**Background**

Cows at a feed fence toss and nose their feed out of reach within a few hours. Dairy farmers need a barn feed pushing robot: a battery vehicle that drives along the fence by itself, day and night, and moves the feed back to the cows. The maker builds farm machinery from cut, bent and welded steel. It has no press for large drawn panels and can pay for two plastic moulding tools at most.

**Goals**

- Push feed with up to 1,000 N, with the fence on either side.
- Travel at 10 m a minute or more.
- Run for one hour on a charge, at a mean push of 500 N.
- Work on concrete that is uneven by 10 mm up or down.
- Between feeding passages, carry whatever moves the feed at least 70 mm clear of the floor, and climb ramps of 12 %.
- Keep its distance from the fence. Fences differ, so the means of seeing them must be adjustable from 1.2 to 1.4 m above the floor.
- Discourage cows from playing with it.

**Constraints**

- 1,500 machines a year.
- Width up to 1.3 m; mass up to 750 kg, lifted by a single hook.
- Where there is no fence, it follows steel strips on the floor, 50 mm wide and 4 mm thick.
- It charges itself at 12 V from a station with two sprung contacts on its left, one about 70 mm above the other.
- If it meets a person or animal, it stops with no more than 500 N of contact force. An emergency stop must cut the drive whatever the controller does.
- Covers stay shut when a cow lifts at their edge with 500 N.
- Surroundings: silage acid, slurry, dust and damp.

The designer's answer:

## What the push demands

The push sets the drive, the weight and the structure. I take 1,000 N at the foot of whatever meets the feed, about 75 mm above the floor, straight on or half sideways. At 635 kg, rolling drag of 2 % adds 125 N. A 12 % ramp needs 740 N plus that drag, so the push governs.

## Moving feed without a second drive

| Choice | Taken | Rejected, and why |
|---|---|---|
| Feed mover | Round skirt that the floor turns | Powered auger: travel takes about 25 of the 33 A that the battery can give for an hour, which leaves 96 W. Fixed blade: feed drags along it instead of rolling |
| Running gear | Two driven wheels and a castor | Four rigid wheels: a 10 mm bump can unload a driven one |
| Skirt guide | Two pivoting links | Vertical slides 150 mm apart: the push puts 2.9 and 1.9 kN on them. At a friction of 0.3 that is 1.4 kN, far more than the skirt's load on the floor |
| Ballast | Steel slabs, 150 mm high in all | Concrete on the same area: 490 mm high |

A level skirt would rub evenly all round and have no reason to turn. This one leans 2.5° forward and 3° to the feed side, so its rubber strip touches at one place ahead and to the side. With 80 N there, a friction of 0.5 and a lever of 0.42 m, the floor turns it with 17 N m.

The wheels' outer corners lie 456 mm from the centre. The skirt's foot has a radius of 539 mm, which leaves room for lean and lift. The cone narrows upward so that the hood overhangs its rim.

## Weight on the driven wheels

Six slabs of about 59 kg bring the mass to 635 kg, centred near the middle. The axle is 90 mm behind that and the castor's contact 235 mm ahead, so the driven wheels carry 72 %, or 4.5 kN. A push of 1,000 N then needs a friction of 0.22. Without ballast it would need about 0.5, too much for wet concrete.

Each 200 W motor gives 0.73 N m at 2,600 rpm. Through 220:1 at 58 % that is 93 N m and 12 rpm. On wheels of 300 mm the pair pulls 1,240 N. At 200:1 it would pull 1,133 N, which leaves the push about 30 N short.

The worm gearbox has a hollow output and carries no wheel load. That goes through a 30 mm shaft in two 6206 bearings, 59 mm apart. In reverse the castor swings forward and each wheel carries 2.5 kN, 69 mm outside the outer bearing. That bearing takes 2.5 × 128/59 = 5.4 kN. There the shaft sees 65 MPa in bending and 35 MPa in torsion at the peak of 186 N m; its keyed 25 mm gearbox end sees 67 MPa in torsion.

## Hanging, lifting and leaning the skirt

A steel ring in the skirt runs on six grooved acetal rollers. Their carrier hangs on two pins in a lift frame, and two 280 mm links join that frame to a welded tower.

A 3 kN screw actuator lifts the frame by 88 mm at its pin, which is 79 mm at the skirt's pivot. The links close in toward the tower, so the forward lean disappears on the way up. The strip then clears the floor by 115 mm level, or 87 mm at 3° of side lean.

The actuator's pin has 40 mm of travel in its slots, so the skirt floats 20 mm each way. A 5.5 N/mm spring, compressed by 217 mm, carries 1.19 kN of roughly 1.3 kN. A screw sets the remaining 80 N. Even with a broken spring the actuator can lift the whole weight.

A second actuator leans the carrier either way. The sideways part of the push, 507 N at 0.55 m, needs 1.55 kN on its 0.18 m lever, against 3 kN. Its 25 mm stroke ends at about 4° each way, before anything strikes.

## A hood that feels a bump

The hood floats on four soft rubber mounts, with two more under the sensor mast. Together they give 4 × 3.5 + 2 × 1.1 = 16 N/mm sideways. About 8 mm of shift bends a switch rod far enough to open the stop circuit, at some 130 N. I estimate another 16 mm before the machine stands, so about 390 N.

While the skirt is down and leaning, its band bolts would stand up to about 20 mm outside a bumper of 574 mm radius, at the rear and on the side away from the feed. Steering could then press them against a leg. The hood's shift takes another 24 mm, so a wide brim holds the bumper 20 + 24 = 44 mm further out, at 618 mm. The hood also rocks: at the side, 390 N acting 0.27 m below the mounts swings the bumper in by about 10 mm more. The brim doesn't cover that yet; it must grow by as much all round, which makes the machine about 1.27 m wide. The controller reverses only with the skirt up, when the bumper leads it by 63 mm at the rear.

Slotted stainless strips on the insulating bumper give cows a mild shock. A gravity latch holds the hood, and a key-lock button in the crown frees it.

## Finding the way, and cutting the current

Two ultrasonic sensors look sideways from an adjustable arm. Two inductive sensors stand 20 mm above the floor, over the guide strip's edges. The charging strips are 40 mm high, with 69 mm from middle to middle. They stand on plastic blocks of 44 mm; sunk into the hood, they would lie that much deeper behind the bumper, further from the station's contacts.

The 12 V, 55 Ah battery feeds the drives through a contactor. Its coil current passes hood switch, emergency stop and bumper switches, so these cut the drive without the controller.

Motor and floor-sensor leads rise through a 62 mm way in the ballast into a sealed box with split entry frames. The hood's 12 mm harness loops between the hinge cheeks. Mast leads run inside the tubes.

## Pieces and how they are made

| Family | Material | Process and what it asks |
|---|---|---|
| Frame, links, lift frame, carrier | mild steel S235, plate of 8 to 20 mm and box tube | Laser-cut or sawn, then welded; pivot holes reamed afterwards |
| Ballast | mild steel S235, 50 mm | Flame-cut; one outline serves both sides |
| Skirt halves | mild steel S235, 2 mm | Laser-cut and rolled, so no press tool |
| Floor strip | rubber NBR, 8 mm | Cut from sheet; slots give 14 mm for wear |
| Bearing housings | ductile iron | Sand-cast and turned |
| Wheel shafts | steel C45 | Turned; bearing seats ground |
| Pivot pins | stainless steel 303 | Grooved and ground |
| Rollers, spring seats | acetal (POM) | Turned |
| Hood | HDPE, 5 mm | Rotationally moulded; even wall, rounded edges |
| Sensor head cover | ASA, 3 mm | Injection-moulded with 7° draft |
| Bumper | PP, 8 mm | Bent hot and welded to a ring |
| Charging blocks | HDPE, 40 mm | Routed from sheet; wide holes let them shrink and grow |
| Mast, shock and charging strips | stainless steel 304 | Sawn or laser-cut, passivated |

Gearmotors, wheels, castor, actuators, battery, sensors, switches and rubber mounts are bought.

## Order of building, and getting back in

Hubs, wheels and castor go on the welded frame, then links, slack spring and lift frame. A jack bolt under the deck winds up the spring once the float pin is in. Ballast, battery and electronics follow, then carrier, ring, skirt, hood and mast.

The skirt splits into halves that come off sideways. The hood swings open by 70°. The lower tower pin drives out through a bore in the top slabs, with the ballast in place.

## Check against the brief

| Target | Verdict |
|---|---|
| 1,000 N push | To be tested, as is the grip of 0.22 on slurry. At rated torque, 1,240 − 125 of rolling drag − 40 of strip friction (80 N × 0.5) = 1,075 N, 7 % over on an assumed 58 % in the gears. Under 55 % a lasting push needs a stronger motor; peak torque covers a short one |
| Either side | Met: 3° of lean each way |
| 10 m/min | Met: 11 m/min |
| One hour | To be tested; 665 N × 0.186 m/s at 58 % in the gears and 80 % in the motors is 22 A, plus 3 A for the controls; 33 Ah then last 1.3 h |
| 10 mm unevenness | To be tested; the strip has a longer lever than the spring, so about 35 N is left on it in a 10 mm dip, nothing beyond about 18 mm |
| 70 mm clearance | Met: 87 mm at 3° of lean |
| 12 % ramp | Pull met: 867 of 1,240 N. Ground clearance open: over a sharp crest the floor sensors lose about 10 of their 20 mm, and a 10 mm bump takes the rest. They must stand higher, within their range of 40 mm |
| Sensor height | Met: 1.09 to 1.55 m |
| Width, mass | Met: 1.25 m; 635 kg |
| Single hook | Met: 6.3 kN on an eye rated at 1,200 kg |
| Distance from the fence, floor strip, cow deterrent, acid and slurry | To be tested |
| Charging contacts | Spacing met: 69 mm from middle to middle. Reach open: the strips lie 176 and 189 mm behind the bumper's face, and the buyer must say how far the station's contacts reach |
| 500 N contact | To be tested at the hood. Missed below the bumper: a small child or a lying calf meets the skirt's push of about 1,100 N at rated torque, or 2,300 N at peak torque if the tyres grip, and no switch feels it. Sensors that look ahead, to both sides for steering and behind for reversing must open the stop circuit before the skirt reaches them; which kind tells them from heaped feed has to be tested |
| Emergency stop | Met by the circuit |
| 500 N at the hood's edge | To be tested |
| Two moulding tools | Met: hood and head cover |
| 1,500 a year | Not shown: that is 29 hoods a week from one tool, and the moulder's cycle and the welding hours have to be worked out |

Weak spot: the model below has no sensors that look out for people and cows ahead, behind or beside the skirt. They hold up its release, since people and cows depend on them.

design.py (build123d, millimetres) builds the pieces and their assembly, and ends with product, the parts list, where each made piece names the folder of its shop programs. Its other words: bodies: what moves as one, the first standing still; joins: how the copies of a body hold; joints: a tree, each at 0 in the pose drawn; stops: copies that meet at the end of a range; loops: pins that close a linkage; couples: gears, screws, belts and cables; followers: pushed along until they touch; rolls: how it runs on the floor; springs: their two ends; cables: drawn only; order: each copy with the way it comes from, and how far; show: about six seconds of the product at work; along: threaded on before the wire is fixed; yearly: how many are made in a year; spec: the ratings, loads, sizes and flows of such a product; drives: what moves each axis. Part 1 of 4:

FILE: design.py
"""Barn feed pusher: a three-wheeled battery vehicle inside a conical skirt that the floor turns. It drives toward +y."""
import functools
import math

from build123d import *


TILT, PITCH = 3, 2.5
ARM_ANGLE, ARM_LOW, ARM_HIGH = 35, 8, 60
HOOD_OPEN = 70
PLATE, HEAVY, LIGHT = 10, 15, 8  # plate thicknesses

# Skirt. Heights from here to the sensor head count from the floor strip's lower edge; azimuths from the rear, toward +x.
FOOT_R, SKIN, KNEE_Z, SKIRT_Z, DRIP, LEAN = 539, 2, 152, 655, 6, 11.2
FOOT_Z = 26  # the foot reaches below the band and backs the floor strip
HALF_TURN = 179.95  # leaves a hairline between two halves
STRIP_T, BAND_T, BAND_Z, BAND_TOP, BAND_GAP, BAND_AZ = 8, 3, 41, 98, 0.2, 87
BOLTS, BOLT_Z, BOLT_HOLE, BOLT_SQUARE, STRIP_HOLE = 24, 70, 10, 9, 12
STRIP_RESET = 14  # the strip's slots let it down as it wears
SEAM_AZ, SEAM_STRAP, STRAP_Z, SEAM_SCREW_AZ, SKIRT_HOLE = 57, 7, (190, 632), 2, 6.6
SEAM_SCREW_Z = [219 + 97 * k for k in range(5)]
BRACKETS, BRACKET_AZ, BRACKET_SCREW_Z = 6, 8, (614, 566)
HOOK_HOLE_AZ, HOOK_HOLE_Z, HOOK_HOLE = 18, 628, 10
BRACKET_W, BRACKET_IN, BRACKET_Z, BRACKET_THREAD = 26, 402, 552, 11
RING_IN, RING_OUT, RING_Z, RING_T, RING_HOLES_R, RING_HOLE = 385, 432, 640, 12, 412, 6.6
RING_TRACK, RING_SKIM = 10, 1  # the track's bore and both its faces are trued after welding

# Rollers and carrier
ROLLERS, ROLLER_D, ROLLER_ROOT, ROLLER_H, ROLLER_FLANGE, ROLLER_GROOVE, ROLLER_WEB = 6, 80, 64, 30, 11, 11, 29
ROLLER_PLAY, ROLLER_Z = 0.3, RING_Z + RING_SKIM - ROLLER_FLANGE
ROLLER_CIRCLE = RING_IN - ROLLER_ROOT / 2 - ROLLER_PLAY
ROLLER_BEARING, ROLLER_SEAT = (15, 35, 11), 34.91  # 6202: tight in the roller, which turns, and a sliding fit on the axle
AXLE_L, ROLLER_SPACER = ROLLER_H + 0.2, (15.1, 20, ROLLER_H - 2 * ROLLER_BEARING[2])  # the washer seats on the axle, and leaves the inner rings and their spacer end play
AXLE_FOOT_D, AXLE_FOOT_H, AXLE_BORE, AXLE_SLOT = 20, 6, 10.2, (13.5, 10.5)  # the slots set each roller against the ring
PIVOT_Z, WEB_Y, WEB_X, WEB_DROP = 586, 257, 245, 35
CARRIER_R, CARRIER_TOP, WINDOW = 378, ROLLER_Z - AXLE_FOOT_H, ((295, 140), (180, WEB_Y))
TILT_EYE, HORN_EYE = (255, 85), (-23, 205)  # the tilt actuator's pins, from the tilt axis

# Lift linkage, from the middle of the tilt axis
LIFT_Y, LINK_L, LINK_W, LINK_X, LINK_TUBE_Y = 10, 280, 50, 54, 110
# The links close in toward the tower, so the skirt loses its forward lean as it rises. Raised, it is ringed by the bumper with 63 to spare at the rear; only then does the controller reverse.
LINK_SWINGS, LIFT_STROKE = (0, 4.4), 88
LINK_TUBE = (60, 40, 4, 8)  # width, height, wall, corner
POST_Y, POST_Z = 125, (-110, -260)
LIFT_X, LIFT_END, END_HALF, LIFT_EYE = 73, 243, 93, (205, -10)
PIN_D, PIN_PLAY, PIN_FLOAT, PIN_END, BUSH = 20, 0.04, 0.4, 4, (20, 23, 15, 30, 1.5)  # bush: bore, seat, length, flange, flange thickness
PIN_GROOVE = (19, 1.3)  # DIN 471 20 x 1.2
SHIM = (PIN_D, 28, 2)  # a pack at each bush flange and under one circlip of each pin, made up from 0 to 4 thick as the weldments need
TOWER_PIN, LIFT_PIN, TILT_PIN = (stack + SHIM[2] for stack in (2 * (LINK_X + HEAVY), 2 * (LIFT_X + PLATE), WEB_Y + HEAVY - LIFT_END))
ACTUATOR_IN, ACTUATOR_STROKE, ACTUATOR_EYE, ACTUATOR_FORK, ACTUATOR_HOLE, ACTUATOR_OFFSET, LUG_R = 290, 120, 32, 11, 10.2, 52, 15
TILT_ACTUATOR_STROKE = 25  # in the same housing: its end switches stop the carrier just beyond its lean to either side
# At work the lift actuator stands LIFT_DROP below the pose, its pin in the middle of two slots: the skirt rests on its strip and follows the floor by 20 each way.
LIFT_DROP, FLOAT, FLOAT_SLOT, FLOAT_LUG_X, FLOAT_SPACER = 20, 40, 10.4, 26, (10.2, 20, 9.5)
# The relief spring, 5.5 N/mm, stands under the middle of the lift frame. Its screw is set until 80 N of the skirt's weight are left on the strip: 170 N at the top of the float, none at the bottom.
RELIEF_D, RELIEF_WIRE, RELIEF_COILS, RELIEF_FREE, RELIEF_L, RELIEF_Y = 94, 8, 12, 382, 165, 58
SEAT_T, SEAT_SPIGOT, SEAT_BORE = 12, (77, 70, 8, 30), (16.5, 27)  # spigot: root, tip, straight part, length; bore: across, deep
JACK_L, JACK_NUT_H, JACK_ACCESS = 160, 13, 34  # run home, the jack bolt winds the spring up; run back, it leaves it slack under the raised lift frame
SPRING_BRIDGE_W, SPRING_SCREW_L, SPRING_SETTING = 40, 100, 23  # the setting is the gap between the upper seat and the bridge

# Chassis, from the floor
DECK_Z, DECK_X, DECK_Y = 255, 300, (-290, 380)
AXLE_Y, TRACK, WHEEL_D, WHEEL_W, RIM_D, HUB_L = -90, 700, 300, 80, 220, 60
CASTOR_Y, CASTOR_H, CASTOR_D, CASTOR_W, CASTOR_TRAIL, CASTOR_HOLES = 290, 235, 200, 50, 55, (105, 80)
PAD = (160, 130, DECK_Z - CASTOR_H)
WHEEL_PLATE_X, CROSS_Y, CROSS_H = 200, -175, 135
TOWER_X, TOWER_TOP, TOWER_HEAD, CAP, EYE_Y = 40, 800, 38, (124, 96, 20), -10
DECK_EYE_Z = 290
SLABS, SLAB_T, SLAB_X, SLAB_Y = 3, 50, 98, (-400, 440)
PIN_WAY = 25  # the lower tower pin is driven out through a bore in the top slabs
TIE_X, TIE_Y, CABLE_WAY, CABLE_WAY_D = 250, (-220, 215), (180, 283), 62
DECK_CLIPS, DECK_CLIP_Y = (-60, 30), 214
BALLAST_TOP = DECK_Z + PLATE + SLABS * SLAB_T
FEELER_X, FEELER_Y, FEELER_Z, FEELER_T, FEELER_W, FEELER_BOLT = 25, 88, 80, 4, 110, (22, -5)  # one sensor over each edge of a guide strip 50 wide
FEELER_GAP, FEELER_L, FEELER_NOSE = 20, 85, 20  # two nuts set the face's height above the floor
CHAIN_Z, CHAIN_D, CHAIN_P, CHAIN_W, CHAIN_LEANS = 179, 4, 19, 14, [0] * 8 + [25, 75, 78]  # the earth chain's bolt, its links, and how far each trails

# Wheel hubs, outward from the wheel plate
HUB_BEARING, HUB_SEAT, BEARING_Z = (30, 62, 16), 62.02, (-1, 58)  # 6206 C3: tight on the shaft, which turns, and a sliding fit in an H7 seat
HUB_SPACER, HUB_SPACER_PLAY = (60.3, 3.6), 0.2  # a length of pipe, across and wall, that backs one outer ring against the other
SPIGOT_D, SPIGOT_L, FLANGE_D, FLANGE_T, HOUSING_D, HOUSING_L, HUB_PCD = 75, 8, 130, 12, 80, 88, 104
SEAL, SEAL_Z, SLEEVE_BORE, CLIP_GROOVE = (35, 52, 7), 80, 30.04, (65, 2.15)  # DIN 472 62 x 2
GEAR_W, GEAR_BORE, WORM_Z, GEAR_RATIO, MOTOR_END = 87, 25, 50, 220, 264
SHAFT_COLLAR, END_THREAD = 36, 28
HUB_Z = TRACK / 2 - HUB_L / 2 - WHEEL_PLATE_X - HEAVY
SHAFT_Z = (-HEAVY - GEAR_W, HUB_Z + HUB_L - 1)
KEY, KEY_DEPTH, KEY_Z = (8, 7, 50), 4, (-HEAVY - GEAR_W / 2, HUB_Z + HUB_L / 2)  # DIN 6885 A

# Battery and electronics
TRAY_T, TRAY_Y, TRAY_LIP = 3, 245, 25
BATTERY, BATTERY_X, BATTERY_PLAY, POLE = (174, 254, 173), -197, 1.5, (-255, 90)
BATTERY_STRAP_T, BATTERY_STRAP_W, BATTERY_STUD_Y, FOAM_H, FOAM_Y, FOAM_Z = 2, 30, 152, 7, 108, 25  # the foam is 10 thick when free
BOX, BOX_X, BOX_WALL, LID_H, BOX_EARS, LID_SCREWS = (150, 330, 76), 205, 3, 14, (172, 220), (134, 314)
BOARD_T, BOARD_Z, BOARD_INSET = 1.6, 10, 5
DRIVE_BOARD, DRIVE_BOARD_Y, CONTROL_BOARD, CONTROL_BOARD_Y = (130, 150), 45, (130, 110), -92
HEAT_PAD, HEAT_PAD_AT = (45, 30, BOARD_Z - BOX_WALL), (38, 85)  # from under each wheel's bridge to the box's floor; 8 thick when free
ANTENNA_AT, ANTENNA = (300, 175), (14, 200)  # on the carrier: it stands above the skirt's rim, under the plastic hood
CONTACTOR_AT, MAIN_SWITCH_AT, GYRO_AT, EAR_PITCH, MODULE_H = (-165, 205), (-165, -205), (160, -220), 70, 60
ENTRY, ENTRY_CUT, ENTRY_SCREWS, ENTRY_Z, ENTRY_PITCH, ENTRY_THREAD = (120, 58, 17), (86, 36), (104, 32), 44, 21, 8  # split frames: plugs pass the wall's cut-out
# Each lead's column and row in its frame, and its diameter
FRONT_LEADS = {"left motor": (-1.5, 0.5, 12), "left strip sensor": (-0.7, 0.5, 5), "right strip sensor": (-0.3, 0.5, 5), "hood": (0.5, 0.5, 12), "right motor": (1.5, 0.5, 12),
               "control supply": (-1.5, -0.5, 7), "plus": (-0.5, -0.5, 8), "minus": (0.5, -0.5, 8), "lift": (1.5, -0.5, 7)}
REAR_LEADS = {"tilt": (-1.5, 0.5, 7), "gyroscope": (-0.5, 0.5, 5), "earth": (0.5, 0.5, 4), "hood switch": (1.5, 0.5, 5), "main switch": (-1.5, -0.5, 7), "antenna": (1.5, -0.5, 3)}
PLUGS = {"left motor": (-38, 104), "plus": (-10.5, 108), "minus": (10.5, 108), "right motor": (38, 104), "left brake": (-56, 49), "right brake": (56, 49),
         "tilt": (-39, -8), "lift": (39, -8), "drive ribbon": (0, -20), "control ribbon": (0, -46), "control supply": (-50, -66), "left strip sensor": (-30, -64),
         "right strip sensor": (-17, -64), "main switch": (-1, -64), "hood": (26, -66), "gyroscope": (-10, -135), "hood switch": (12, -135), "antenna": (58, -116)}

# Hood and bumper
HOOD_WALL, BRIM_R, BRIM_Z, HOOD_TOP = 5, 608, (643, 695), 1005  # the brim holds the bumper 24 outside the leaning skirt's band bolts, for the hood's shift
HOOD_FOOT_R, SHOULDER, CROWN_R = 503, (452, 970), 200
SCOOP_AXIS, SCOOP_FROM, SCOOP = (-120, -20), 225, [(485, 1030), (534, 770, 35), (660, 728), (660, 1030)]
SCOOP_BLEND, CREASE = 14, 10
MOUTH_R, HINGE_NOTCH = 480, (160, 552)
POCKET_R, POCKET_H, POCKET_ANGLE, POCKET_FLARE, POCKETS = 501, 45, 45.5, 30, [(0, 887), (13, 818)]  # (step outward, height)
CHARGE_BLOCK, BLOCK_HOLE = 44, 12  # the blocks bring the strips within the station's reach; their holes leave room to shrink and grow
CHARGE_R, CHARGE_T, CHARGE_H, CHARGE_ANGLE, CHARGE_SCREWS, CHARGE_SINK = POCKET_R + 0.1 + CHARGE_BLOCK, 4, 40, 44.8, (-17, 17), 11.2
# The bumper is a band of insulating plastic: from the shock strips and their screws, the nearest other metal is over 80 away.
BUMPER_T, BUMPER_H, BUMPER_Z = 8, 54, 669
SHOCK_T, SHOCK_H, SHOCK_SCREWS, SHOCK_SLOT, SHOCK_LAND, SHOCK_HOLE = 2, 42, (-61, 0, 61), 14, 4, 10.4
SHOCK_SLIDE = (-1.2, 0.4)  # each end hole is a slot, from and to so many degrees outward, in which the hood shrinks and grows
SHOCK_LEAD_AZ, BOOT_D, BOOT_L = 2, 14, 22
# Each screw through the hood clamps a steel sleeve. A rubber washer round it seals the hole and presses the wall, which is 4 to 6 as moulded, against what lies outside
CUSHION, CUSHION_FREE, SLEEVE_HOLE_PLAY, BRIM_HOLE, FENDER = 6, 8, 0.2, 10.5, (20, 1.5)  # the rubber as fitted and free; the steel washer on the small ones
HOOD_GRIP = HOOD_WALL + CUSHION
HOOD_SLEEVE, CHARGE_SLEEVE, BUMPER_SLEEVE = (8.4, 12, HOOD_GRIP), (5.3, 10, HOOD_GRIP + CHARGE_BLOCK), (6.4, 10, HOOD_GRIP + BUMPER_T + SHOCK_T)  # bore, outside, length
CROWN_CUSHION, SIDE_CUSHION = (HOOD_SLEEVE[1], 30, CUSHION), (BUMPER_SLEEVE[1], FENDER[0], CUSHION)
STOP_R, BEACON_R, PAUSE_Z, BUTTON_HOLE = 245, 320, 872, 22.3
HOIST_Y, HOIST_D = -48, 70
RELEASE, RELEASE_L, RELEASE_PRESS, RELEASE_STROKE = (-97, -252), 58, 12.5, 16  # a flush push-button lock in the crown frees the latch

# Hood frame
HINGE, HINGE_EYE, HINGE_NECK = (487, 659), 13, ((443, 661), (456, 676))  # the neck passes over the skirt's rim and under the hood's ledge
CHEEK_X, CHEEK_T, HOOD_ARM_X, HINGE_BUSH = 86, 12, 100, (10, 12, 8, 18, 1)
HOOD_ARM_TOP, HOOD_ARM_DEPTH, HOOD_LEG_Y = 925, 40, (-338, -295)
HOOD_TIE, HOOD_TIE_AT, BOSS_D, SHOULDER_L = (30, 30, 3, 6), (410, 740), 22, 12
HINGE_FOOT, HINGE_FOOT_Y, HINGE_BOLTS = (236, 90), 310, (120, 56)
SPRING_FOOT, SPRING_HEAD, SPRING_X, SPRING_OUT, SPRING_STROKE = (155, 639), (385, 825), 128, 485, 200
STAY_W, STAY_SLOT = 30, 10.4
REST_Y, REST_D, REST_H = -305, 30, 20
LATCH_AT, LATCH_STOP, LATCH_SWING, LATCH_BITE, LATCH_PLAY, LATCH_NOTCH = (-316, 860), 155, 4, 8, 2, (18, -335)  # notch: width, and the edge that is caught
LATCH_PAD = (88, 70)  # 8 under the release's plunger, so that the hood shifts and sags freely over it
HOOD_SWITCH_Y, HOOD_SWITCH_TRAVEL, SWITCH_HOLE = -340, (-4, 5), 12.5
MOUNTS, MOUNT_D, MOUNT_WAIST, MOUNT_H, MOUNT_THREAD, TAB_W, THIN = (300, 680), 40, 28, 60, 10, 50, 4
BRIDGE_TOP, BRIDGE_Y, BUZZER_AT, JUNCTION_Y, JUNCTION = 905, (-205, 295), (-55, 60), 250, (110, 70, 45)
BACKING, BACKING_DROP, BACKING_END, BACKING_SCREWS = (150, 300), 39, 195, [(-50, -120), (50, -120)]
# Each bumper switch's rod stands in an eye of the backing: 8 mm of shift in any direction opens it, and the mounts' sag does not.
SWITCH_Y, SWITCH_ROD, SWITCH_EYE = 178, (4, 80), 9
# Two slimmer mounts stand between the bridge and the backing's front foot: they bear the mast, under which the plastic crown would creep
MAST_MOUNT_X, MAST_MOUNT_D, MAST_MOUNT_WAIST, MAST_MOUNT_THREAD = 55, 25, 16, 8
MAST_MOUNT_H = HOOD_TOP - HOOD_GRIP - BACKING_DROP - BRIDGE_TOP
HARNESS_D, CLIP_RISE, CLIP_REACH, CLIP_LEGS, FOOT_CLIP_X, ARM_CLIP = 12, 8.3, 13.5, 1.6, -8, (378, 790)

# Sensor arm and head
MAST_PIVOT, MAST_L, MAST_OUT, TUBE_END = (50, 1036), 370, 215, 15
MAST_TUBE, INNER_TUBE, TUBE_WALL, TUBE_CORNER = 40, 35, 2, 4
MAST_TUBE_TOP, INNER_FROM, CLAMP_Z, CLAMP_SLOT, CLINCH_HOLE = 318, 55, 72, 6.3, 8.7  # inner tube and its clamp
FOOT_T, FOOT_CHEEK_T, FOOT_Y, FOOT_SCREW_Y, FOOT_LOCK, MAST_LEAD_Y, MAST_LEAD_D = 5, 4, (2, 122), (72, 106), 40, 18, 14
HEAD_T, HEAD_LOCK, CLEVIS_TOP, CLEVIS_Y = 3, 28, 28, (-42, 60)
CHEEK_PLAY = 0.05  # as clamped: the cheeks are welded round a gauge 0.3 wider than their tube, and the bolts draw them in
ARM_BOLT, LOCK_SLOT, ARM_WASHER, SLEEVE, SLEEVE_PLAY = 8, 9, (8.4, 16, 1.6), (9, 15), 0.3
SONAR_X, SONAR_Y, SONAR_Z, SONAR_W, SONAR_HOLE = 87, 35, -12, 50, 30.5
COVER_X, COVER_Y, COVER_Z, COVER_WALL, COVER_DRAFT = 172, (-62, 78), (-4, 46), 3, 7
COVER_DIP, COVER_WAIST, COVER_NOTCH, COVER_SCREW_X = (36, 58, 7), 9, (20, 32, 20), 62

# Circlips DIN 471 20 x 1.2 and DIN 472 62 x 2
EXTERNAL_CIRCLIP_T = 1.2  # ring thickness
EXTERNAL_CIRCLIP_LUG = 4  # height of the lugs, across the ring
EXTERNAL_CIRCLIP_B = 2.6  # ring's width opposite the gap
EXTERNAL_CIRCLIP_HOLE = 2  # plier holes
EXTERNAL_CIRCLIP_WIDE = 4  # width of a lug, along the ring
EXTERNAL_CIRCLIP_GROOVE = 19  # groove diameter
EXTERNAL_CIRCLIP_GAP = 3.6  # gap between the lugs, fitted
INTERNAL_CIRCLIP_T = 2  # ring thickness
INTERNAL_CIRCLIP_LUG = 7.3  # height of the lugs, across the ring
INTERNAL_CIRCLIP_B = 5.5  # ring's width opposite the gap
INTERNAL_CIRCLIP_HOLE = 2.5  # plier holes
INTERNAL_CIRCLIP_GROOVE = 65  # groove diameter
INTERNAL_CIRCLIP_GAP = 8.1  # gap between the lugs, fitted


def sin(angle):
    return math.sin(math.radians(angle))


def cos(angle):
    return math.cos(math.radians(angle))


def tan(angle):
    return math.tan(math.radians(angle))


def side(x):
    """Stands a plate on edge along the vehicle, from x toward +x."""
    return Location(Plane.YZ.offset(x))


def across(y):
    """Stands a plate on edge across the vehicle, from y toward -y."""
    return Location(Plane.XZ.offset(-y))


def radial(radius, azimuth, z):
    """A place on a cylinder, with its z pointing outward."""
    return Rot(0, 0, azimuth) * Pos(0, -radius, z) * Rot(90, 0, 0)


def cone_radius(z):
    return FOOT_R - (z - KNEE_Z) * tan(LEAN)


def on_cone(azimuth, z, out=0.0):
    """A place on the inside of the skirt's cone, with its z pointing outward."""
    return radial(cone_radius(z), azimuth, z) * Rot(-LEAN, 0, 0) * Pos(0, 0, out)


def pointing(x, y, z, way):
    return Location(Plane((x, y, z), z_dir=way))


def grid(x, y):
    return [(i * x / 2, j * y / 2) for j in (-1, 1) for i in (-1, 1)]


def mirrored(corners):
    """The right half of an outline, followed by its mirror image."""
    return [*corners, *[(-c[0], *c[1:]) for c in reversed(corners)]]


def outline(corners):
    """A sketch through corners (x, y) or (x, y, radius)."""
    points = [c[:2] for c in corners]
    clockwise = sum(a[0] * b[1] - a[1] * b[0] for a, b in zip(points, points[1:] + points[:1])) < 0
    with BuildSketch() as sketch:
        Polygon(*(points[::-1] if clockwise else points), align=None)
        for x, y, radius in (c for c in corners if len(c) > 2):
            fillet(sketch.vertices().sort_by_distance((x, y, 0))[0], radius)
    return sketch.sketch


def bent(path, thickness):
    """The section of a bent strip that lies to the left of path; the inner radius is one thickness."""
    points = [complex(*p) for p in path]
    ways = [(b - a) / abs(b - a) for a, b in zip(points, points[1:])]
    near, far = [], []
    for point, a, b in zip(points, ways[:1] + ways, ways + ways[-1:]):
        other, turn = point + thickness * 1j * (a + b) / (1 + (b / a).real), (b / a).imag
        radii = [(), ()] if abs(turn) < 1e-6 else [(2 * thickness,), (thickness,)][::1 if turn > 0 else -1]
        near.append((point.real, point.imag, *radii[0]))
        far.append((other.real, other.imag, *radii[1]))
    return outline(near + far[::-1])


def turned(corners, angle=360):
    """A section (radius, z) turned about z; a part turn is centred on the rear."""
    with BuildPart() as part:
        with BuildSketch(Plane((0, 0, 0), (-sin(angle / 2), -cos(angle / 2), 0), (-cos(angle / 2), sin(angle / 2), 0))):
            add(outline(corners))
        revolve(axis=Axis.Z, revolution_arc=angle)
    return part.part


def hoop(radius, thickness, low, high, angle=360):
    return turned([(radius, low), (radius + thickness, low), (radius + thickness, high), (radius, high)], angle)


UP, DOWN = (Align.CENTER, Align.CENTER, Align.MIN), (Align.CENTER, Align.CENTER, Align.MAX)
FLIP = Rot(180, 0, 0)
SIDES = (-1, 1)

STRIP_R = FOOT_R + STRIP_T
UPRIGHT = cos(TILT) * cos(PITCH)
LIFT = Pos(0, LIFT_Y, PIVOT_Z * UPRIGHT + STRIP_R * math.sqrt(1 - UPRIGHT**2)) * Rot(-PITCH, 0, 0)
CARRIER = LIFT * Rot(0, -TILT, 0)
SKIRT = CARRIER * Pos(0, 0, -PIVOT_Z)
MAST = SKIRT * Pos(0, *MAST_PIVOT) * Rot(ARM_ANGLE - 90, 0, 0)
INNER = MAST * Pos(0, (MAST_TUBE - INNER_TUBE) / 2 - TUBE_WALL, 0)
HEAD = INNER * Pos(0, 0, MAST_L) * Rot(90 - ARM_ANGLE, 0, 0)
LINKS = [LIFT * Pos(0, POST_Y, z) * Rot(-swing, 0, 0) * Pos(0, -LINK_L, 0) for z, swing in zip(POST_Z, LINK_SWINGS)]
HUBS = [Location(Plane((s * (WHEEL_PLATE_X + HEAVY), AXLE_Y, WHEEL_D / 2), (0, s, 0), (s, 0, 0))) for s in SIDES]
GEARS = [Pos(s * (WHEEL_PLATE_X - GEAR_W / 2), AXLE_Y, WHEEL_D / 2) for s in SIDES]
CASTOR = Pos(0, CASTOR_Y, CASTOR_H) * Rot(0, 0, 90)
ROLLER_AT = [SKIRT * Rot(0, 0, 360 * k / ROLLERS) * Pos(ROLLER_CIRCLE, 0, ROLLER_Z) for k in range(ROLLERS)]
BOX_AT = Pos(BOX_X, 0, BALLAST_TOP + TRAY_T)


def at(frame, x=0.0, y=0.0, z=0.0):
    return (frame * Pos(x, y, z)).position


def way(frame, x=0.0, y=0.0, z=1.0):
    return (at(frame, x, y, z) - frame.position).normalized()


def strut(foot, head, pin):
    """The frame of an actuator or gas spring, z from foot to head and y along its pins, and its length."""
    return Location(Plane(foot, pin.cross(head - foot), head - foot)), (head - foot).length


DECK_EYE = (round(at(LIFT, 0, *LIFT_EYE).Y), DECK_EYE_Z)
HORN_Y = -LIFT_END - PLATE / 2
LIFTER, LIFTER_L = strut(Vector(0, *DECK_EYE), at(LIFT, 0, *LIFT_EYE), Vector(1, 0, 0))
TILTER, TILTER_L = strut(at(LIFT, HORN_EYE[0], HORN_Y, HORN_EYE[1]), at(CARRIER, TILT_EYE[0], HORN_Y, TILT_EYE[1]), way(LIFT, 0, 1, 0))
JACK = Pos(0, RELIEF_Y, DECK_Z)
RELIEF = JACK * Pos(0, 0, JACK_L - SEAT_BORE[1] + SEAT_T)
RELIEF_SEATS = [RELIEF, RELIEF * Pos(0, 0, RELIEF_L) * FLIP]
SPRING_BRIDGE = RELIEF * Pos(0, 0, RELIEF_L + SEAT_T + SPRING_SETTING)
GAS, GAS_L = strut(at(SKIRT, -SPRING_X, *SPRING_HEAD), at(SKIRT, -SPRING_X, *SPRING_FOOT), way(SKIRT, 1, 0, 0))
STAY, STAY_SHUT = strut(at(SKIRT, SPRING_X, *SPRING_HEAD), at(SKIRT, SPRING_X, *SPRING_FOOT), way(SKIRT, 1, 0, 0))
STAY_OPEN = (at(Pos(0, *HINGE) * Rot(-HOOD_OPEN, 0, 0), 0, SPRING_HEAD[0] - HINGE[0], SPRING_HEAD[1] - HINGE[1]) - Vector(0, *SPRING_FOOT)).length


# Frame: laser-cut plates, welded

TIES = [(s * TIE_X, y) for s in SIDES for y in TIE_Y]
FEELER_BOLTS = [(s * FEELER_BOLT[0], FEELER_BOLT[1]) for s in SIDES]
DECK_CLIP_SCREWS = [(x, DECK_CLIP_Y - CLIP_REACH) for x in DECK_CLIPS]
HUB_BOLTS = grid(HUB_PCD * cos(45), HUB_PCD * cos(45))
TOWER_HOLES = [(link.position.Y, link.position.Z) for link in LINKS]


def make_deck():
    with BuildPart() as deck:
        extrude(outline(mirrored([(DECK_X, DECK_Y[0], 40), (DECK_X, 255, 40), (120, DECK_Y[1], 40)])), PLATE)
        with Locations(*TIES, (0, RELIEF_Y)):
            Hole(17.5 / 2)
        with Locations(CABLE_WAY):
            Hole(CABLE_WAY_D / 2)
        with Locations(*FEELER_BOLTS):
            Hole(8 / 2)
        with Locations(*DECK_CLIP_SCREWS):
            Hole(5 / 2)
    return deck.part


def make_wheel_plate():
    low = WHEEL_D / 2 - FLANGE_D / 2 - 5
    with BuildPart() as plate:
        extrude(outline([(CROSS_Y - 25, DECK_Z), (CROSS_Y - 25, low, 30), (AXLE_Y + 70, low, 30), (130, DECK_Z - 40, 20), (130, DECK_Z)]), HEAVY)
        with Locations((AXLE_Y, WHEEL_D / 2)):
            Hole(SPIGOT_D / 2)
            with Locations(*HUB_BOLTS):
                Hole(11 / 2)
    return plate.part


def make_cross_plate():
    with BuildPart() as plate:
        extrude(outline(mirrored([(WHEEL_PLATE_X, 0), (WHEEL_PLATE_X, -CROSS_H), (150, -CROSS_H, 20), (90, -85, 20)])), PLATE)
        with Locations((0, CHAIN_Z - DECK_Z)):
            Hole(5 / 2)
    return plate.part


def make_castor_pad():
    with BuildPart() as pad:
        with BuildSketch():
            RectangleRounded(*PAD[:2], 15)
        extrude(amount=PAD[2])
        with Locations(*grid(*CASTOR_HOLES)):
            Hole(10 / 2)
    return pad.part


def make_tower_plate():
    foot = DECK_Z + PLATE
    with BuildPart() as plate:
        extrude(outline([(-215, foot), (-5, foot), (-5, foot + 20), (-95, foot + 55, 30), (-95, 625, 80), (EYE_Y + TOWER_HEAD, TOWER_TOP - 20, 30), (EYE_Y + TOWER_HEAD, TOWER_TOP),
                         (EYE_Y - TOWER_HEAD, TOWER_TOP), (-190, 640, 80), (-190, foot + 70, 30), (-215, foot + 20)]), PLATE)
        with Locations(*TOWER_HOLES):
            Hole(PIN_D / 2)
    return plate.part


def make_tower_cap():
    with BuildPart() as cap:
        with BuildSketch():
            RectangleRounded(*CAP[:2], 12)
        extrude(amount=CAP[2])
        Hole(20 / 2)  # M20 for the hoisting eye
    return cap.part


def lug(height, half):
    """A tab for an actuator's fork, with its hole at the origin."""
    with BuildPart() as tab:
        with BuildSketch():
            add(outline(mirrored([(half, -height), (half, 6 - height), (LUG_R, 0)])))
            Circle(LUG_R)
        extrude(amount=PLATE)
        Hole(ACTUATOR_HOLE / 2)
    return tab.part


def make_deck_lug():
    return lug(DECK_EYE_Z - DECK_Z - PLATE, 26)


def make_weight_slab():
    with BuildPart() as slab:
        extrude(outline([(SLAB_X, SLAB_Y[0], 15), (200, SLAB_Y[0], 30), (DECK_X, SLAB_Y[0] + 70, 30), (DECK_X, SLAB_Y[1] - 110, 30), (SLAB_X, SLAB_Y[1], 15)]), SLAB_T)
        with Locations(*[(TIE_X, y) for y in TIE_Y]):
            Hole(18 / 2)
        with Locations(CABLE_WAY):
            Hole(CABLE_WAY_D / 2)
    return slab.part


PIN_WAY_AT = (round(TOWER_HOLES[1][0]), SLAB_T / 2)


def make_top_slab():
    with BuildPart() as slab:
        add(make_weight_slab())
        with Locations(side(DECK_X) * Pos(*PIN_WAY_AT)):
            Hole(PIN_WAY / 2)
    return slab.part


FEELER_PATH = [(FEELER_BOLT[1] - 15, DECK_Z - FEELER_T), (FEELER_BOLT[1] + 25, DECK_Z - FEELER_T), (FEELER_BOLT[1] + 25, FEELER_Z), (FEELER_Y + 26, FEELER_Z)]


def make_strip_sensor_bracket():
    with BuildPart() as bracket:
        with BuildSketch(Plane.XZ):
            add(bent(FEELER_PATH, FEELER_T))
        extrude(amount=FEELER_W / 2, both=True)
        with Locations(*[(y, x, DECK_Z) for x, y in FEELER_BOLTS]):
            Hole(9 / 2, FEELER_T + 1)
        with Locations(*[(FEELER_Y, s * FEELER_X, FEELER_Z + FEELER_T) for s in SIDES]):
            Hole(SONAR_HOLE / 2, FEELER_T + 1)
        with Locations((RELIEF_Y, 0, FEELER_Z + FEELER_T)):
            Hole(JACK_ACCESS / 2, FEELER_T + 1)  # for the spring jack's socket
    return bracket.part


# Wheel hubs

SEAT_FIT, SLIP_FIT = 0.01, 0.02  # on the diameter: k5 under the wheels' bearings, g6 under hubs, sleeves and the rollers' bearings
BEARING_END = BEARING_Z[1] + HUB_BEARING[2]


def make_bearing_housing():
    spigot, bore, seal, body = SPIGOT_D / 2 - 0.1, HUB_SEAT / 2, SEAL[1] / 2, HOUSING_D / 2
    with BuildPart() as housing:
        add(turned([(bore + 1, -SPIGOT_L), (spigot - 1, -SPIGOT_L), (spigot, 1 - SPIGOT_L), (spigot, 0), (FLANGE_D / 2 - 1, 0), (FLANGE_D / 2, 1), (FLANGE_D / 2, FLANGE_T - 1),
                    (FLANGE_D / 2 - 1, FLANGE_T), (body, FLANGE_T, 2), (body, HOUSING_L - 3), (body - 3, HOUSING_L), (seal + 0.7, HOUSING_L), (seal, HOUSING_L - 0.7),
                    (seal, BEARING_END), (bore, BEARING_END), (bore, 1 - SPIGOT_L)]))
        with Locations((0, 0, BEARING_Z[0])):
            Cylinder(CLIP_GROOVE[0] / 2, CLIP_GROOVE[1], align=DOWN, mode=Mode.SUBTRACT)
        with Locations(*HUB_BOLTS):
            Hole(11 / 2)
    return housing.part


def make_wheel_shaft():
    gear, seat, hub = (GEAR_BORE - SLIP_FIT) / 2, (HUB_BEARING[0] + SEAT_FIT) / 2, (HUB_BEARING[0] - SLIP_FIT) / 2
    (low, high), first, collar = SHAFT_Z, BEARING_Z[0] - 3, BEARING_Z[0] + HUB_BEARING[2]
    with BuildPart() as shaft:
        add(turned([(0, low), (gear - 1, low), (gear, low + 1), (gear, first), (seat - 1, first), (seat, first + 1), (seat, collar), (SHAFT_COLLAR / 2, collar),
                    (SHAFT_COLLAR / 2, BEARING_Z[1]), (seat, BEARING_Z[1]), (seat, BEARING_END), (hub, BEARING_END + 1), (hub, high - 1), (hub - 1, high), (0, high)]))
        for z, radius in zip(KEY_Z, (GEAR_BORE / 2, HUB_BEARING[0] / 2)):
            with BuildSketch(Plane((0, radius - KEY_DEPTH, z), (0, 0, 1), (0, 1, 0))):
                SlotOverall(KEY[2], KEY[0])
            extrude(amount=KEY[1], mode=Mode.SUBTRACT)
        with Locations((0, 0, high)):
            Cylinder(12 / 2, END_THREAD, align=DOWN, mode=Mode.SUBTRACT)
            Cylinder(10.2 / 2, END_THREAD + 6, align=DOWN, mode=Mode.SUBTRACT)
    return shaft.part


def make_bearing_spacer():
    outside, wall = HUB_SPACER
    return ring(outside - 2 * wall, outside, BEARING_Z[1] - BEARING_Z[0] - HUB_BEARING[2] - HUB_SPACER_PLAY)


def make_wheel_end_plate():
    return ring(13, 48, LIGHT)


def make_seal_sleeve():
    length = HUB_Z - BEARING_END
    with BuildPart() as sleeve:
        add(turned([(SLEEVE_BORE / 2, 0), (SEAL[0] / 2 - 0.8, 0), (SEAL[0] / 2, 2), (SEAL[0] / 2, length), (SLEEVE_BORE / 2, length)]))
    return sleeve.part


# Lift linkage and carrier

def make_link_arm():
    with BuildPart() as arm:
        with BuildSketch():
            SlotCenterToCenter(LINK_L, LINK_W)
        extrude(amount=HEAVY)
        with GridLocations(LINK_L, 0, 2, 1):
            Hole(BUSH[1] / 2)
        with Locations((LINK_TUBE_Y - LINK_L / 2, 0)):
            Hole(16 / 2)  # vents the tube
    return arm.part


def box_tube(width, height, wall, corner, low, high):
    with BuildPart() as tube:
        with BuildSketch(Plane.XY.offset(low)):
            RectangleRounded(width, height, corner)
            RectangleRounded(width - 2 * wall, height - 2 * wall, corner - wall, mode=Mode.SUBTRACT)
        extrude(amount=high - low)
    return tube.part


def make_link_tube():
    return box_tube(*LINK_TUBE, -LINK_X, LINK_X)


def pivot_pin(grip):
    radius, end = (PIN_D - PIN_PLAY) / 2, grip / 2 + PIN_FLOAT + PIN_GROOVE[1] + PIN_END
    with BuildPart() as pin:
        Cylinder(radius, 2 * end)
        chamfer(pin.edges().filter_by(GeomType.CIRCLE), 1)
        for s in SIDES:
            with Locations((0, 0, s * (grip / 2 + PIN_FLOAT + PIN_GROOVE[1] / 2))):
                Cylinder(PIN_D, PIN_GROOVE[1], mode=Mode.SUBTRACT)
                Cylinder(PIN_GROOVE[0] / 2, PIN_GROOVE[1])
    return pin.part


def make_tower_pin():
    return pivot_pin(TOWER_PIN)


def make_lift_pin():
    return pivot_pin(LIFT_PIN)


def make_tilt_pin():
    return pivot_pin(TILT_PIN)


def make_relief_spring():
    return ring(RELIEF_D - 2 * RELIEF_WIRE, RELIEF_D, RELIEF_L)


def make_spring_seat():
    """The spring bears on z = 0. The spigot keeps it in place, even with a broken coil; a bolt's tip stands in the bore."""
    (root, tip, straight, length), (bore, depth), rim = SEAT_SPIGOT, SEAT_BORE, RELIEF_D / 2
    with BuildPart() as seat:
        add(turned([(0, depth - SEAT_T), (bore / 2, depth - SEAT_T), (bore / 2, 1 - SEAT_T), (bore / 2 + 1, -SEAT_T), (rim - 1, -SEAT_T), (rim, 1 - SEAT_T), (rim, 0),
                    (root / 2, 0), (root / 2, straight), (tip / 2, length), (0, length)]))
    return seat.part


def make_spring_bridge():
    with BuildPart() as bridge:
        Box(2 * LIFT_X, SPRING_BRIDGE_W, HEAVY, align=UP)
        Hole(16 / 2)  # M16 for the spring screw
    return bridge.part


def make_lift_plate():
    with BuildPart() as plate:
        extrude(outline([(-LIFT_END, 30), (-LIFT_END, -25), (-10, -25, 80), (POST_Y - 32, -110, 60), (POST_Y - 32, POST_Z[1] - 32, 30), (POST_Y + 32, POST_Z[1] - 32, 30),
                         (POST_Y + 32, -125, 60), (LIFT_END, -68), (LIFT_END, 30)]), PLATE)
        with Locations(*[(POST_Y, z) for z in POST_Z]):
            Hole(PIN_D / 2)
        with Locations(LIFT_EYE):
            Hole(18 / 2)  # lets the float pin in
    return plate.part


def make_lift_front_plate():
    with BuildPart() as plate:
        extrude(outline(mirrored([(END_HALF, -82, 8), (END_HALF, 35, 8)])), PLATE)
        Hole(PIN_D / 2)
    return plate.part


def make_lift_rear_plate():
    x, z = HORN_EYE
    with BuildPart() as plate:
        with BuildSketch():
            add(outline([(-END_HALF, -35, 8), (END_HALF, -35, 8), (END_HALF, 40, 8), (x + 5, 60, 30), (x - 12, z - 35, 20), (x, z - LUG_R), (x, z + LUG_R), (x - 55, z + LUG_R, 25), (-END_HALF, 40)]))
            with Locations(HORN_EYE):
                Circle(LUG_R)
        extrude(amount=PLATE)
        Hole(PIN_D / 2)
        with Locations(HORN_EYE):
            Hole(ACTUATOR_HOLE / 2)
    return plate.part


def make_lift_lug():
    """The actuator's pin lifts at the slot's upper end, which is the origin."""
    root, rim = LIFT_END - LIFT_EYE[0], LUG_R + 1
    with BuildPart() as tab:
        with BuildSketch():
            add(outline([(root, rim), (-rim, rim, LUG_R), (-rim, -FLOAT - rim, LUG_R), (root, -FLOAT - rim)]))
            with Locations((0, -FLOAT / 2)):
                SlotOverall(FLOAT + 10, FLOAT_SLOT, rotation=90, mode=Mode.SUBTRACT)
        extrude(amount=PLATE)
    return tab.part


def make_tilt_lug():
    return lug(PIVOT_Z + TILT_EYE[1] - CARRIER_TOP, 22)


HINGE_HOLES = [(x, HINGE_FOOT_Y + y) for x, y in grid(*HINGE_BOLTS)]
RESTS = [(s * (HOOD_ARM_X + LIGHT / 2), REST_Y) for s in SIDES]
HOOD_SWITCH_AT = (HOOD_ARM_X + LIGHT / 2, HOOD_SWITCH_Y)
LATCH_X = SHOULDER_L / 2 - HOOD_ARM_X


def make_carrier_plate():
    (wide, near), (narrow, far) = WINDOW
    with BuildPart() as plate:
        with BuildSketch():
            Circle(CARRIER_R)
            add(outline(mirrored([(narrow, -far, 30), (wide, -near, 30), (wide, near, 30), (narrow, far, 30)])), mode=Mode.SUBTRACT)
            with PolarLocations(ROLLER_CIRCLE, ROLLERS):
                SlotOverall(*AXLE_SLOT, mode=Mode.SUBTRACT)
            with Locations((LATCH_X, LATCH_NOTCH[1])):
                RectangleRounded(LATCH_NOTCH[0], CARRIER_R, 2, align=(Align.CENTER, Align.MAX), mode=Mode.SUBTRACT)
        extrude(amount=LIGHT)
        with Locations(*HINGE_HOLES, *RESTS):
            Hole(8 / 2)
        with Locations(HOOD_SWITCH_AT, ANTENNA_AT):
            Hole(SWITCH_HOLE / 2)
    return plate.part


def make_carrier_web():
    top = CARRIER_TOP - LIGHT - PIVOT_Z
    with BuildPart() as web:
        extrude(outline(mirrored([(WEB_X, top), (WEB_X, top - 25, 10), (50, -WEB_DROP, 100)])), HEAVY)
        Hole(BUSH[1] / 2)
    return web.part


def make_roller():
    width, seat, rim, root = ROLLER_BEARING[2], ROLLER_SEAT / 2, ROLLER_D / 2, ROLLER_ROOT / 2
    low, high = ROLLER_FLANGE, ROLLER_FLANGE + ROLLER_GROOVE
    with BuildPart() as roller:
        add(turned([(seat + 0.5, 0), (rim - 1, 0), (rim, 1), (rim, low), (root, low), (root, high), (rim, high), (rim, ROLLER_H - 1), (rim - 1, ROLLER_H), (seat + 0.5, ROLLER_H),
                    (seat, ROLLER_H - 0.5), (seat, ROLLER_H - width), (ROLLER_WEB / 2, ROLLER_H - width), (ROLLER_WEB / 2, width), (seat, width), (seat, 0.5)]))
    return roller.part


def make_roller_axle():
    seat = (ROLLER_BEARING[0] - SLIP_FIT) / 2
    with BuildPart() as axle:
        add(turned([(AXLE_BORE / 2, -AXLE_FOOT_H), (AXLE_FOOT_D / 2, -AXLE_FOOT_H), (AXLE_FOOT_D / 2, 0), (seat, 0), (seat, AXLE_L - 0.5), (seat - 0.5, AXLE_L), (AXLE_BORE / 2, AXLE_L)]))
    return axle.part


# Skirt

CONE_Z = (KNEE_Z - DRIP, SKIRT_Z - SKIN * sin(LEAN))
HALF_BOLTS = [(k + 0.5) * 360 / BOLTS - 90 for k in range(BOLTS // 2)]
CONE_HOLES = [*[(SEAM_SCREW_AZ - 90, z, SKIRT_HOLE) for z in SEAM_SCREW_Z],
              *[(BRACKET_AZ - 90 + k * 360 / BRACKETS, z, SKIRT_HOLE) for k in range(BRACKETS // 2) for z in BRACKET_SCREW_Z],
              *[(HOOK_HOLE_AZ - 90 + k * 360 / BRACKETS, HOOK_HOLE_Z, HOOK_HOLE) for k in range(BRACKETS // 2)]]
STRAP_HOLES = [(SEAM_SCREW_AZ, z, SKIRT_HOLE) for z in SEAM_SCREW_Z]


def cone_sheet(heights, out, angle, holes):
    """A sector of the cone, its inside lying out from the skirt's inside."""
    low, high = [[(cone_radius(z) + d * cos(LEAN), z + d * sin(LEAN)) for d in (out, out + SKIN)] for z in heights]
    with BuildPart() as sheet:
        add(turned(low + high[::-1], angle))
        for azimuth, z, diameter in holes:
            with Locations(on_cone(azimuth, z)):
                Cylinder(diameter / 2, 6 * SKIN, mode=Mode.SUBTRACT)
    return sheet.part


def make_cone_half():
    return cone_sheet(CONE_Z, 0, HALF_TURN, CONE_HOLES)


def make_seam_strap():
    return cone_sheet(STRAP_Z, -SKIN, SEAM_STRAP, STRAP_HOLES)


def make_skirt_foot():
    with BuildPart() as foot:
        add(hoop(FOOT_R - SKIN, SKIN, FOOT_Z, KNEE_Z, HALF_TURN))
        with Locations(*[radial(FOOT_R, a, BOLT_Z) for a in HALF_BOLTS]):
            Cylinder(BOLT_HOLE / 2, 20, mode=Mode.SUBTRACT)
    return foot.part


def make_floor_strip():
    with BuildPart() as strip:
        add(hoop(FOOT_R, STRIP_T, 0, BAND_TOP, HALF_TURN))
        with BuildSketch(*[radial(FOOT_R, a, BOLT_Z + STRIP_RESET / 2) for a in HALF_BOLTS]):
            SlotCenterToCenter(STRIP_RESET, STRIP_HOLE, rotation=90)
        extrude(amount=10, both=True, mode=Mode.SUBTRACT)
    return strip.part


def make_clamp_band():
    with BuildPart() as band:
        add(hoop(STRIP_R, BAND_T, BAND_Z, BAND_TOP, 180 - BAND_GAP))
        with Locations(*[radial(STRIP_R, a, BOLT_Z) for a in HALF_BOLTS]):
            Box(BOLT_SQUARE, BOLT_SQUARE, 20, mode=Mode.SUBTRACT)  # for the carriage bolts' necks
    return band.part


def make_skirt_ring():
    with BuildPart() as ring:
        with BuildSketch():
            Circle(RING_OUT)
            Circle(RING_IN, mode=Mode.SUBTRACT)
        extrude(amount=RING_T)
        with Locations((0, 0, 0), (0, 0, RING_T)):
            Cylinder(RING_IN + RING_TRACK, 2 * RING_SKIM, mode=Mode.SUBTRACT)
        with PolarLocations(RING_HOLES_R, BRACKETS, SEAM_AZ + BRACKET_AZ):  # between the brackets; they hold the welded ring while its track is milled
            Hole(RING_HOLE / 2)
    return ring.part


def chord(radius, width):
    """How far from the centre a flat of that width lies in a bore."""
    return math.sqrt(radius**2 - width**2 / 4)


BRACKET_SAG = cone_radius(RING_Z) - chord(cone_radius(RING_Z), HEAVY)
BRACKET_HOLES = [Plane.XZ.to_local_coords(on_cone(90, z, -BRACKET_SAG).position) + Vector(0, 0, HEAVY / 2) for z in BRACKET_SCREW_Z]
BRACKET_INWARD = Vector(-cos(LEAN), -sin(LEAN), 0)


def make_ring_bracket():
    """A gusset that stands under the ring, with its tapped edge against the cone."""
    low, high = (cone_radius(z) - BRACKET_SAG for z in (BRACKET_Z, RING_Z))
    with BuildPart() as bracket:
        extrude(outline([(low, BRACKET_Z), (high, RING_Z), (BRACKET_IN, RING_Z), (BRACKET_IN, RING_Z - 12, 8), (low - BRACKET_W, BRACKET_Z, 8)]), HEAVY)
        with Locations(*[pointing(*place, -BRACKET_INWARD) for place in BRACKET_HOLES]):
            Cylinder(6 / 2, 2 * BRACKET_THREAD, mode=Mode.SUBTRACT)
            Cylinder(5 / 2, 2 * (BRACKET_THREAD + 3), mode=Mode.SUBTRACT)
    return bracket.part


# Battery tray and electronics

TRAY_HALF = BATTERY[0] / 2 + BATTERY_PLAY + TRAY_T
TRAY_PATH = [(-TRAY_HALF, TRAY_LIP), (-TRAY_HALF, 0), (TRAY_HALF, 0), (TRAY_HALF, TRAY_LIP)]
STRAP_HALF = BATTERY[1] / 2 + FOAM_H

BATTERY_STRAP_PATH = mirrored([(-BATTERY_STUD_Y - 12, 0), (-STRAP_HALF, 0), (-STRAP_HALF, BATTERY[2] + FOAM_H)])
BATTERY_STUDS = [(BATTERY_X, s * BATTERY_STUD_Y) for s in SIDES] + [(x + s * EAR_PITCH / 2, y) for x, y in (CONTACTOR_AT, MAIN_SWITCH_AT) for s in SIDES]
BOX_STUDS = [(BOX_X + x, y) for x, y in grid(*BOX_EARS)] + [(GYRO_AT[0] + s * EAR_PITCH / 2, GYRO_AT[1]) for s in SIDES]


def make_battery_tray():
    with BuildPart() as tray:
        with BuildSketch(Plane.XZ):
            add(bent(TRAY_PATH, TRAY_T))
        extrude(amount=TRAY_Y, both=True)
        with Locations(*[(-TIE_X - BATTERY_X, y) for y in TIE_Y]):
            Hole(17.5 / 2)
        with Locations(*[(x - BATTERY_X, y) for x, y in BATTERY_STUDS]):
            Hole(6 / 2)
    return tray.part


def make_battery_strap():
    with BuildPart() as strap:
        with BuildSketch(Plane.XZ):
            add(bent(BATTERY_STRAP_PATH, BATTERY_STRAP_T))
        extrude(amount=BATTERY_STRAP_W / 2, both=True)
        with GridLocations(2 * BATTERY_STUD_Y, 0, 2, 1):
            Hole(7 / 2)
    return strap.part


def make_box_tray():
    with BuildPart() as tray:
        with BuildSketch():
            with Locations((BOX_X, 0)):
                RectangleRounded(BOX_EARS[0] + 26, 2 * TRAY_Y, 10)
        extrude(amount=TRAY_T)
        with Locations(*[(TIE_X, y) for y in TIE_Y]):
            Hole(17.5 / 2)
        with Locations(*BOX_STUDS):
            Hole(6 / 2)
    return tray.part


def board_holes(size):
    return grid(size[0] - 2 * BOARD_INSET, size[1] - 2 * BOARD_INSET)


def board(size):
    with BuildPart() as laminate:
        Box(*size, BOARD_T, align=UP)
        with Locations(*board_holes(size)):
            Hole(3.2 / 2)
    return laminate.part


def make_drive_board():
    return board(DRIVE_BOARD)


def make_control_board():
    return board(CONTROL_BOARD)


BOARD_SCREWS = [(x, y + middle) for size, middle in ((DRIVE_BOARD, DRIVE_BOARD_Y), (CONTROL_BOARD, CONTROL_BOARD_Y)) for x, y in board_holes(size)]
ENTRIES = [Location(Plane((0, s * BOX[1] / 2, ENTRY_Z), (1, 0, 0), (0, s, 0))) for s in (1, -1)]
ENTRY_HOLES = [entry * Pos(x, y) for entry in ENTRIES for x, y in grid(*ENTRY_SCREWS)]


# Hood

CROWN_SLOPE = math.degrees(math.atan2(HOOD_TOP - SHOULDER[1], SHOULDER[0] - CROWN_R))
PANEL_LEAN = math.degrees(math.atan2(HOOD_FOOT_R - SHOULDER[0], SHOULDER[1] - BRIM_Z[1]))


def on_crown(x, y):
    """A place on the crown's cone, with its z pointing outward and its y along the vehicle."""
    radius = math.hypot(x, y)
    out = Vector(x / radius * sin(CROWN_SLOPE), y / radius * sin(CROWN_SLOPE), cos(CROWN_SLOPE))
    return Location(Plane((x, y, HOOD_TOP - (radius - CROWN_R) * tan(CROWN_SLOPE)), out.cross(Vector(1, 0, 0)).cross(out), out))


STOP_AT, BEACON_AT, RELEASE_AT = on_crown(0, -STOP_R), on_crown(0, -BEACON_R), on_crown(*RELEASE)
MOUNT_HOLES = [on_crown(x, y) for x, y in grid(*MOUNTS)]
PAUSE_AT = radial(HOOD_FOOT_R - (PAUSE_Z - BRIM_Z[1]) * tan(PANEL_LEAN), 0, PAUSE_Z) * Rot(-PANEL_LEAN, 0, 0)
POCKET_AT = [Pos(-SCOOP_AXIS[0] - step, SCOOP_AXIS[1], z) * Rot(0, 0, -90) for step, z in POCKETS]
CHARGE_HOLES = [pocket * radial(POCKET_R, a, 0) for pocket in POCKET_AT for a in CHARGE_SCREWS]
BRIM_HOLES = [radial(BRIM_R, s * 90 + a, BUMPER_Z) for s in SIDES for a in SHOCK_SCREWS]
LEAD_HOLES = [radial(BRIM_R, s * 90 + SHOCK_LEAD_AZ, BUMPER_Z) for s in SIDES]
TOP_SCREWS = [(0, y) for y in FOOT_SCREW_Y] + BACKING_SCREWS
TOP_HOLES = [Pos(x, y, HOOD_TOP) for x, y in TOP_SCREWS]
HOOD_HOLES = [(TOP_HOLES + MOUNT_HOLES, HOOD_SLEEVE[1] + SLEEVE_HOLE_PLAY), ([STOP_AT, BEACON_AT, PAUSE_AT, RELEASE_AT, Pos(0, MAST_LEAD_Y, HOOD_TOP)], BUTTON_HOLE),
              (CHARGE_HOLES, CHARGE_SLEEVE[1] + SLEEVE_HOLE_PLAY), (BRIM_HOLES, BRIM_HOLE), (LEAD_HOLES, BOOT_D + 2)]


@functools.cache
def hood_body(wall=0):
    """The hood as it leaves its mould, or with wall, the room inside it."""
    with BuildPart() as scoop:  # takes a side back to its panel and leaves the ledge
        with BuildSketch(Plane((*SCOOP_AXIS, 0), (-1, 0, 0), (0, 1, 0))):
            add(outline(SCOOP))
            if wall:
                offset(amount=wall, kind=Kind.INTERSECTION)
        revolve(axis=Axis((*SCOOP_AXIS, 0), (0, 0, 1)))
        split(bisect_by=Plane.YZ.offset(SCOOP_FROM - wall))
        ends = scoop.edges().filter_by(lambda e: e.bounding_box().max.X < SCOOP_FROM - wall + 0.01 and e.geom_type != GeomType.LINE)
        fillet(ends, SCOOP_BLEND + wall)
    with BuildPart() as pocket:  # seats a charging strip's block in the panel
        with BuildSketch(Plane((0, 0, 0), (0, 0, 1), (1, 0, 0))):
            add(outline(mirrored([(POCKET_H / 2, POCKET_R), (POCKET_H / 2 + 30 * tan(POCKET_FLARE), POCKET_R + 30)])))
            if wall:
                offset(amount=wall, kind=Kind.INTERSECTION)
        revolve(axis=Axis.Z)
        with BuildSketch():
            end, flare = POCKET_ANGLE / 2, POCKET_ANGLE / 2 + POCKET_FLARE
            add(outline(mirrored([(POCKET_R * sin(end) + reach * sin(flare), -POCKET_R * cos(end) - reach * cos(flare)) for reach in (-30, 250)])))
            if wall:
                offset(amount=wall, kind=Kind.INTERSECTION)
        extrude(amount=2 * POCKET_H, both=True, mode=Mode.INTERSECT)
        fillet(pocket.edges().filter_by(lambda e: min(math.hypot(v.X, v.Y) for v in e.vertices()) < POCKET_R + 1), 3 + wall)
    with BuildPart() as hood:
        with BuildSketch(Plane.YZ):
            add(outline(mirrored([(BRIM_R, BRIM_Z[0], 12), (BRIM_R, BRIM_Z[1], 12), (HOOD_FOOT_R, BRIM_Z[1], 6), (*SHOULDER, 22), (CROWN_R, HOOD_TOP, 300)])))
            if wall:
                offset(amount=-wall)
            split(bisect_by=Plane.YZ)
        revolve(axis=Axis.Z)
        add([scoop.part, mirror(scoop.part, Plane.YZ, mode=Mode.PRIVATE)], mode=Mode.SUBTRACT)
        fillet(hood.edges(Select.NEW), CREASE - wall)
        add([place * pocket.part for place in POCKET_AT], mode=Mode.SUBTRACT)
        fillet(hood.edges(Select.NEW), 3 if wall else 6)
    return hood.part


def hood_mouth():
    """The opening in the hood's underside, with room for the hinges at the front."""
    with BuildSketch() as mouth:
        Rectangle(2 * HINGE_NOTCH[0], BRIM_R, align=(Align.CENTER, Align.MIN))
        Circle(HINGE_NOTCH[1], mode=Mode.INTERSECT)
        Circle(MOUTH_R)
        fillet(mouth.vertices().filter_by(lambda v: v.Y > 1), 10)
    return mouth.sketch


def make_hood():
    with BuildPart() as hood:
        add(hood_body())
        add(hood_body(HOOD_WALL), mode=Mode.SUBTRACT)
        with BuildSketch(Plane.XY.offset(BRIM_Z[0])):
            add(hood_mouth())
        extrude(amount=HOOD_WALL + 2, both=True, mode=Mode.SUBTRACT)
        for places, diameter in [*HOOD_HOLES, ([Pos(0, HOIST_Y, HOOD_TOP)], HOIST_D)]:
            with Locations(*places):
                Cylinder(diameter / 2, 4 * HOOD_WALL, mode=Mode.SUBTRACT)
    return hood.part


BUMPER_HOLES = [*[(a, BRIM_HOLE) for a in SHOCK_SCREWS], (SHOCK_LEAD_AZ, BOOT_D)]


def make_bumper_half():
    with BuildPart() as bumper:
        add(hoop(BRIM_R, BUMPER_T, -BUMPER_H / 2, BUMPER_H / 2, 180))
        for azimuth, diameter in BUMPER_HOLES:
            with Locations(radial(BRIM_R, azimuth, 0)):
                Cylinder(diameter / 2, 3 * BUMPER_T, mode=Mode.SUBTRACT)
    return bumper.part


SHOCK_R = BRIM_R + BUMPER_T
SHOCK_SLOTS = [*[(a + SHOCK_LAND, b - SHOCK_LAND, SHOCK_SLOT) for a, b in zip(SHOCK_SCREWS, SHOCK_SCREWS[1:])],
               *[(*sorted(s * (SHOCK_SCREWS[-1] + a) for a in SHOCK_SLIDE), SHOCK_HOLE) for s in SIDES]]


def wrapped_slot(start, end, height):
    """A round-ended bar that follows the shock strip from one azimuth to another."""
    with BuildPart() as bar:
        add(hoop(SHOCK_R - 5, 12, -height / 2, height / 2, end - start), rotation=(0, 0, (start + end) / 2))
        with Locations(*[radial(SHOCK_R, a, 0) for a in (start, end)]):
            Cylinder(height / 2, 9, rotation=(0, 0, 90))
    return bar.part


def make_shock_strip():
    with BuildPart() as strip:
        add(hoop(SHOCK_R, SHOCK_T, -SHOCK_H, SHOCK_H, 180))
        add(wrapped_slot(SHOCK_SCREWS[0], SHOCK_SCREWS[-1], SHOCK_H), mode=Mode.INTERSECT)
        for slot in SHOCK_SLOTS:
            add(wrapped_slot(*slot), mode=Mode.SUBTRACT)
        with Locations(radial(SHOCK_R, 0, 0)):
            Cylinder(SHOCK_HOLE / 2, 20, mode=Mode.SUBTRACT)
    return strip.part


def make_charging_block():
    with BuildPart() as block:
        add(hoop(CHARGE_R - CHARGE_BLOCK, CHARGE_BLOCK, -CHARGE_H / 2, CHARGE_H / 2, CHARGE_ANGLE))
        for azimuth in CHARGE_SCREWS:
            with Locations(radial(CHARGE_R, azimuth, 0)):
                Cylinder(BLOCK_HOLE / 2, 3 * CHARGE_BLOCK, mode=Mode.SUBTRACT)
    return block.part


def make_charging_strip():
    with BuildPart() as strip:
        add(hoop(CHARGE_R, CHARGE_T, -CHARGE_H / 2, CHARGE_H / 2, CHARGE_ANGLE))
        with Locations(*[radial(CHARGE_R + CHARGE_T + 1, a, 0) for a in CHARGE_SCREWS]):
            CounterSinkHole(5.5 / 2, CHARGE_SINK / 2 + 1, 10, 90)
    return strip.part


# Hood frame

def make_hinge_foot():
    with BuildPart() as foot:
        with BuildSketch():
            RectangleRounded(*HINGE_FOOT, 10)
        extrude(amount=LIGHT)
        with Locations(*grid(*HINGE_BOLTS)):
            Hole(9 / 2)
        with Locations((FOOT_CLIP_X, CLIP_REACH)):
            Hole(5 / 2)
    return foot.part


def hinge_eye():
    """The corners of a cheek's or an arm's outline, from under the neck round the eye to over the neck."""
    (y, z), (under, over), eye = HINGE, HINGE_NECK, HINGE_EYE
    return [(*under, 15), (y - 25, z - eye, 15), (y + eye, z - eye, eye - 1), (y + eye, z + eye, eye - 1), (*over, 15)]


def make_hinge_cheek():
    (foot_y, foot_z), seat, eye = SPRING_FOOT, CARRIER_TOP + LIGHT, 14
    with BuildPart() as cheek:
        extrude(outline([(foot_y - eye, foot_z - eye, 12), (foot_y + 30, foot_z - eye, 20), (foot_y + 50, seat, 20), (HINGE_FOOT_Y + HINGE_FOOT[1] / 2, seat), (370, HINGE_NECK[0][1], 10),
                         *hinge_eye(), (445, 704, 15), (320, 704, 60), (foot_y - eye, foot_z + eye, 12)]), CHEEK_T)
        with Locations(HINGE):
            Hole(8 / 2)
        with Locations(SPRING_FOOT):
            Hole(8.5 / 2)  # a bolt through it holds the boss for welding
    return cheek.part


LATCH_SCREWS = [LATCH_AT, (LATCH_AT[0], LATCH_AT[1] - LATCH_STOP)]
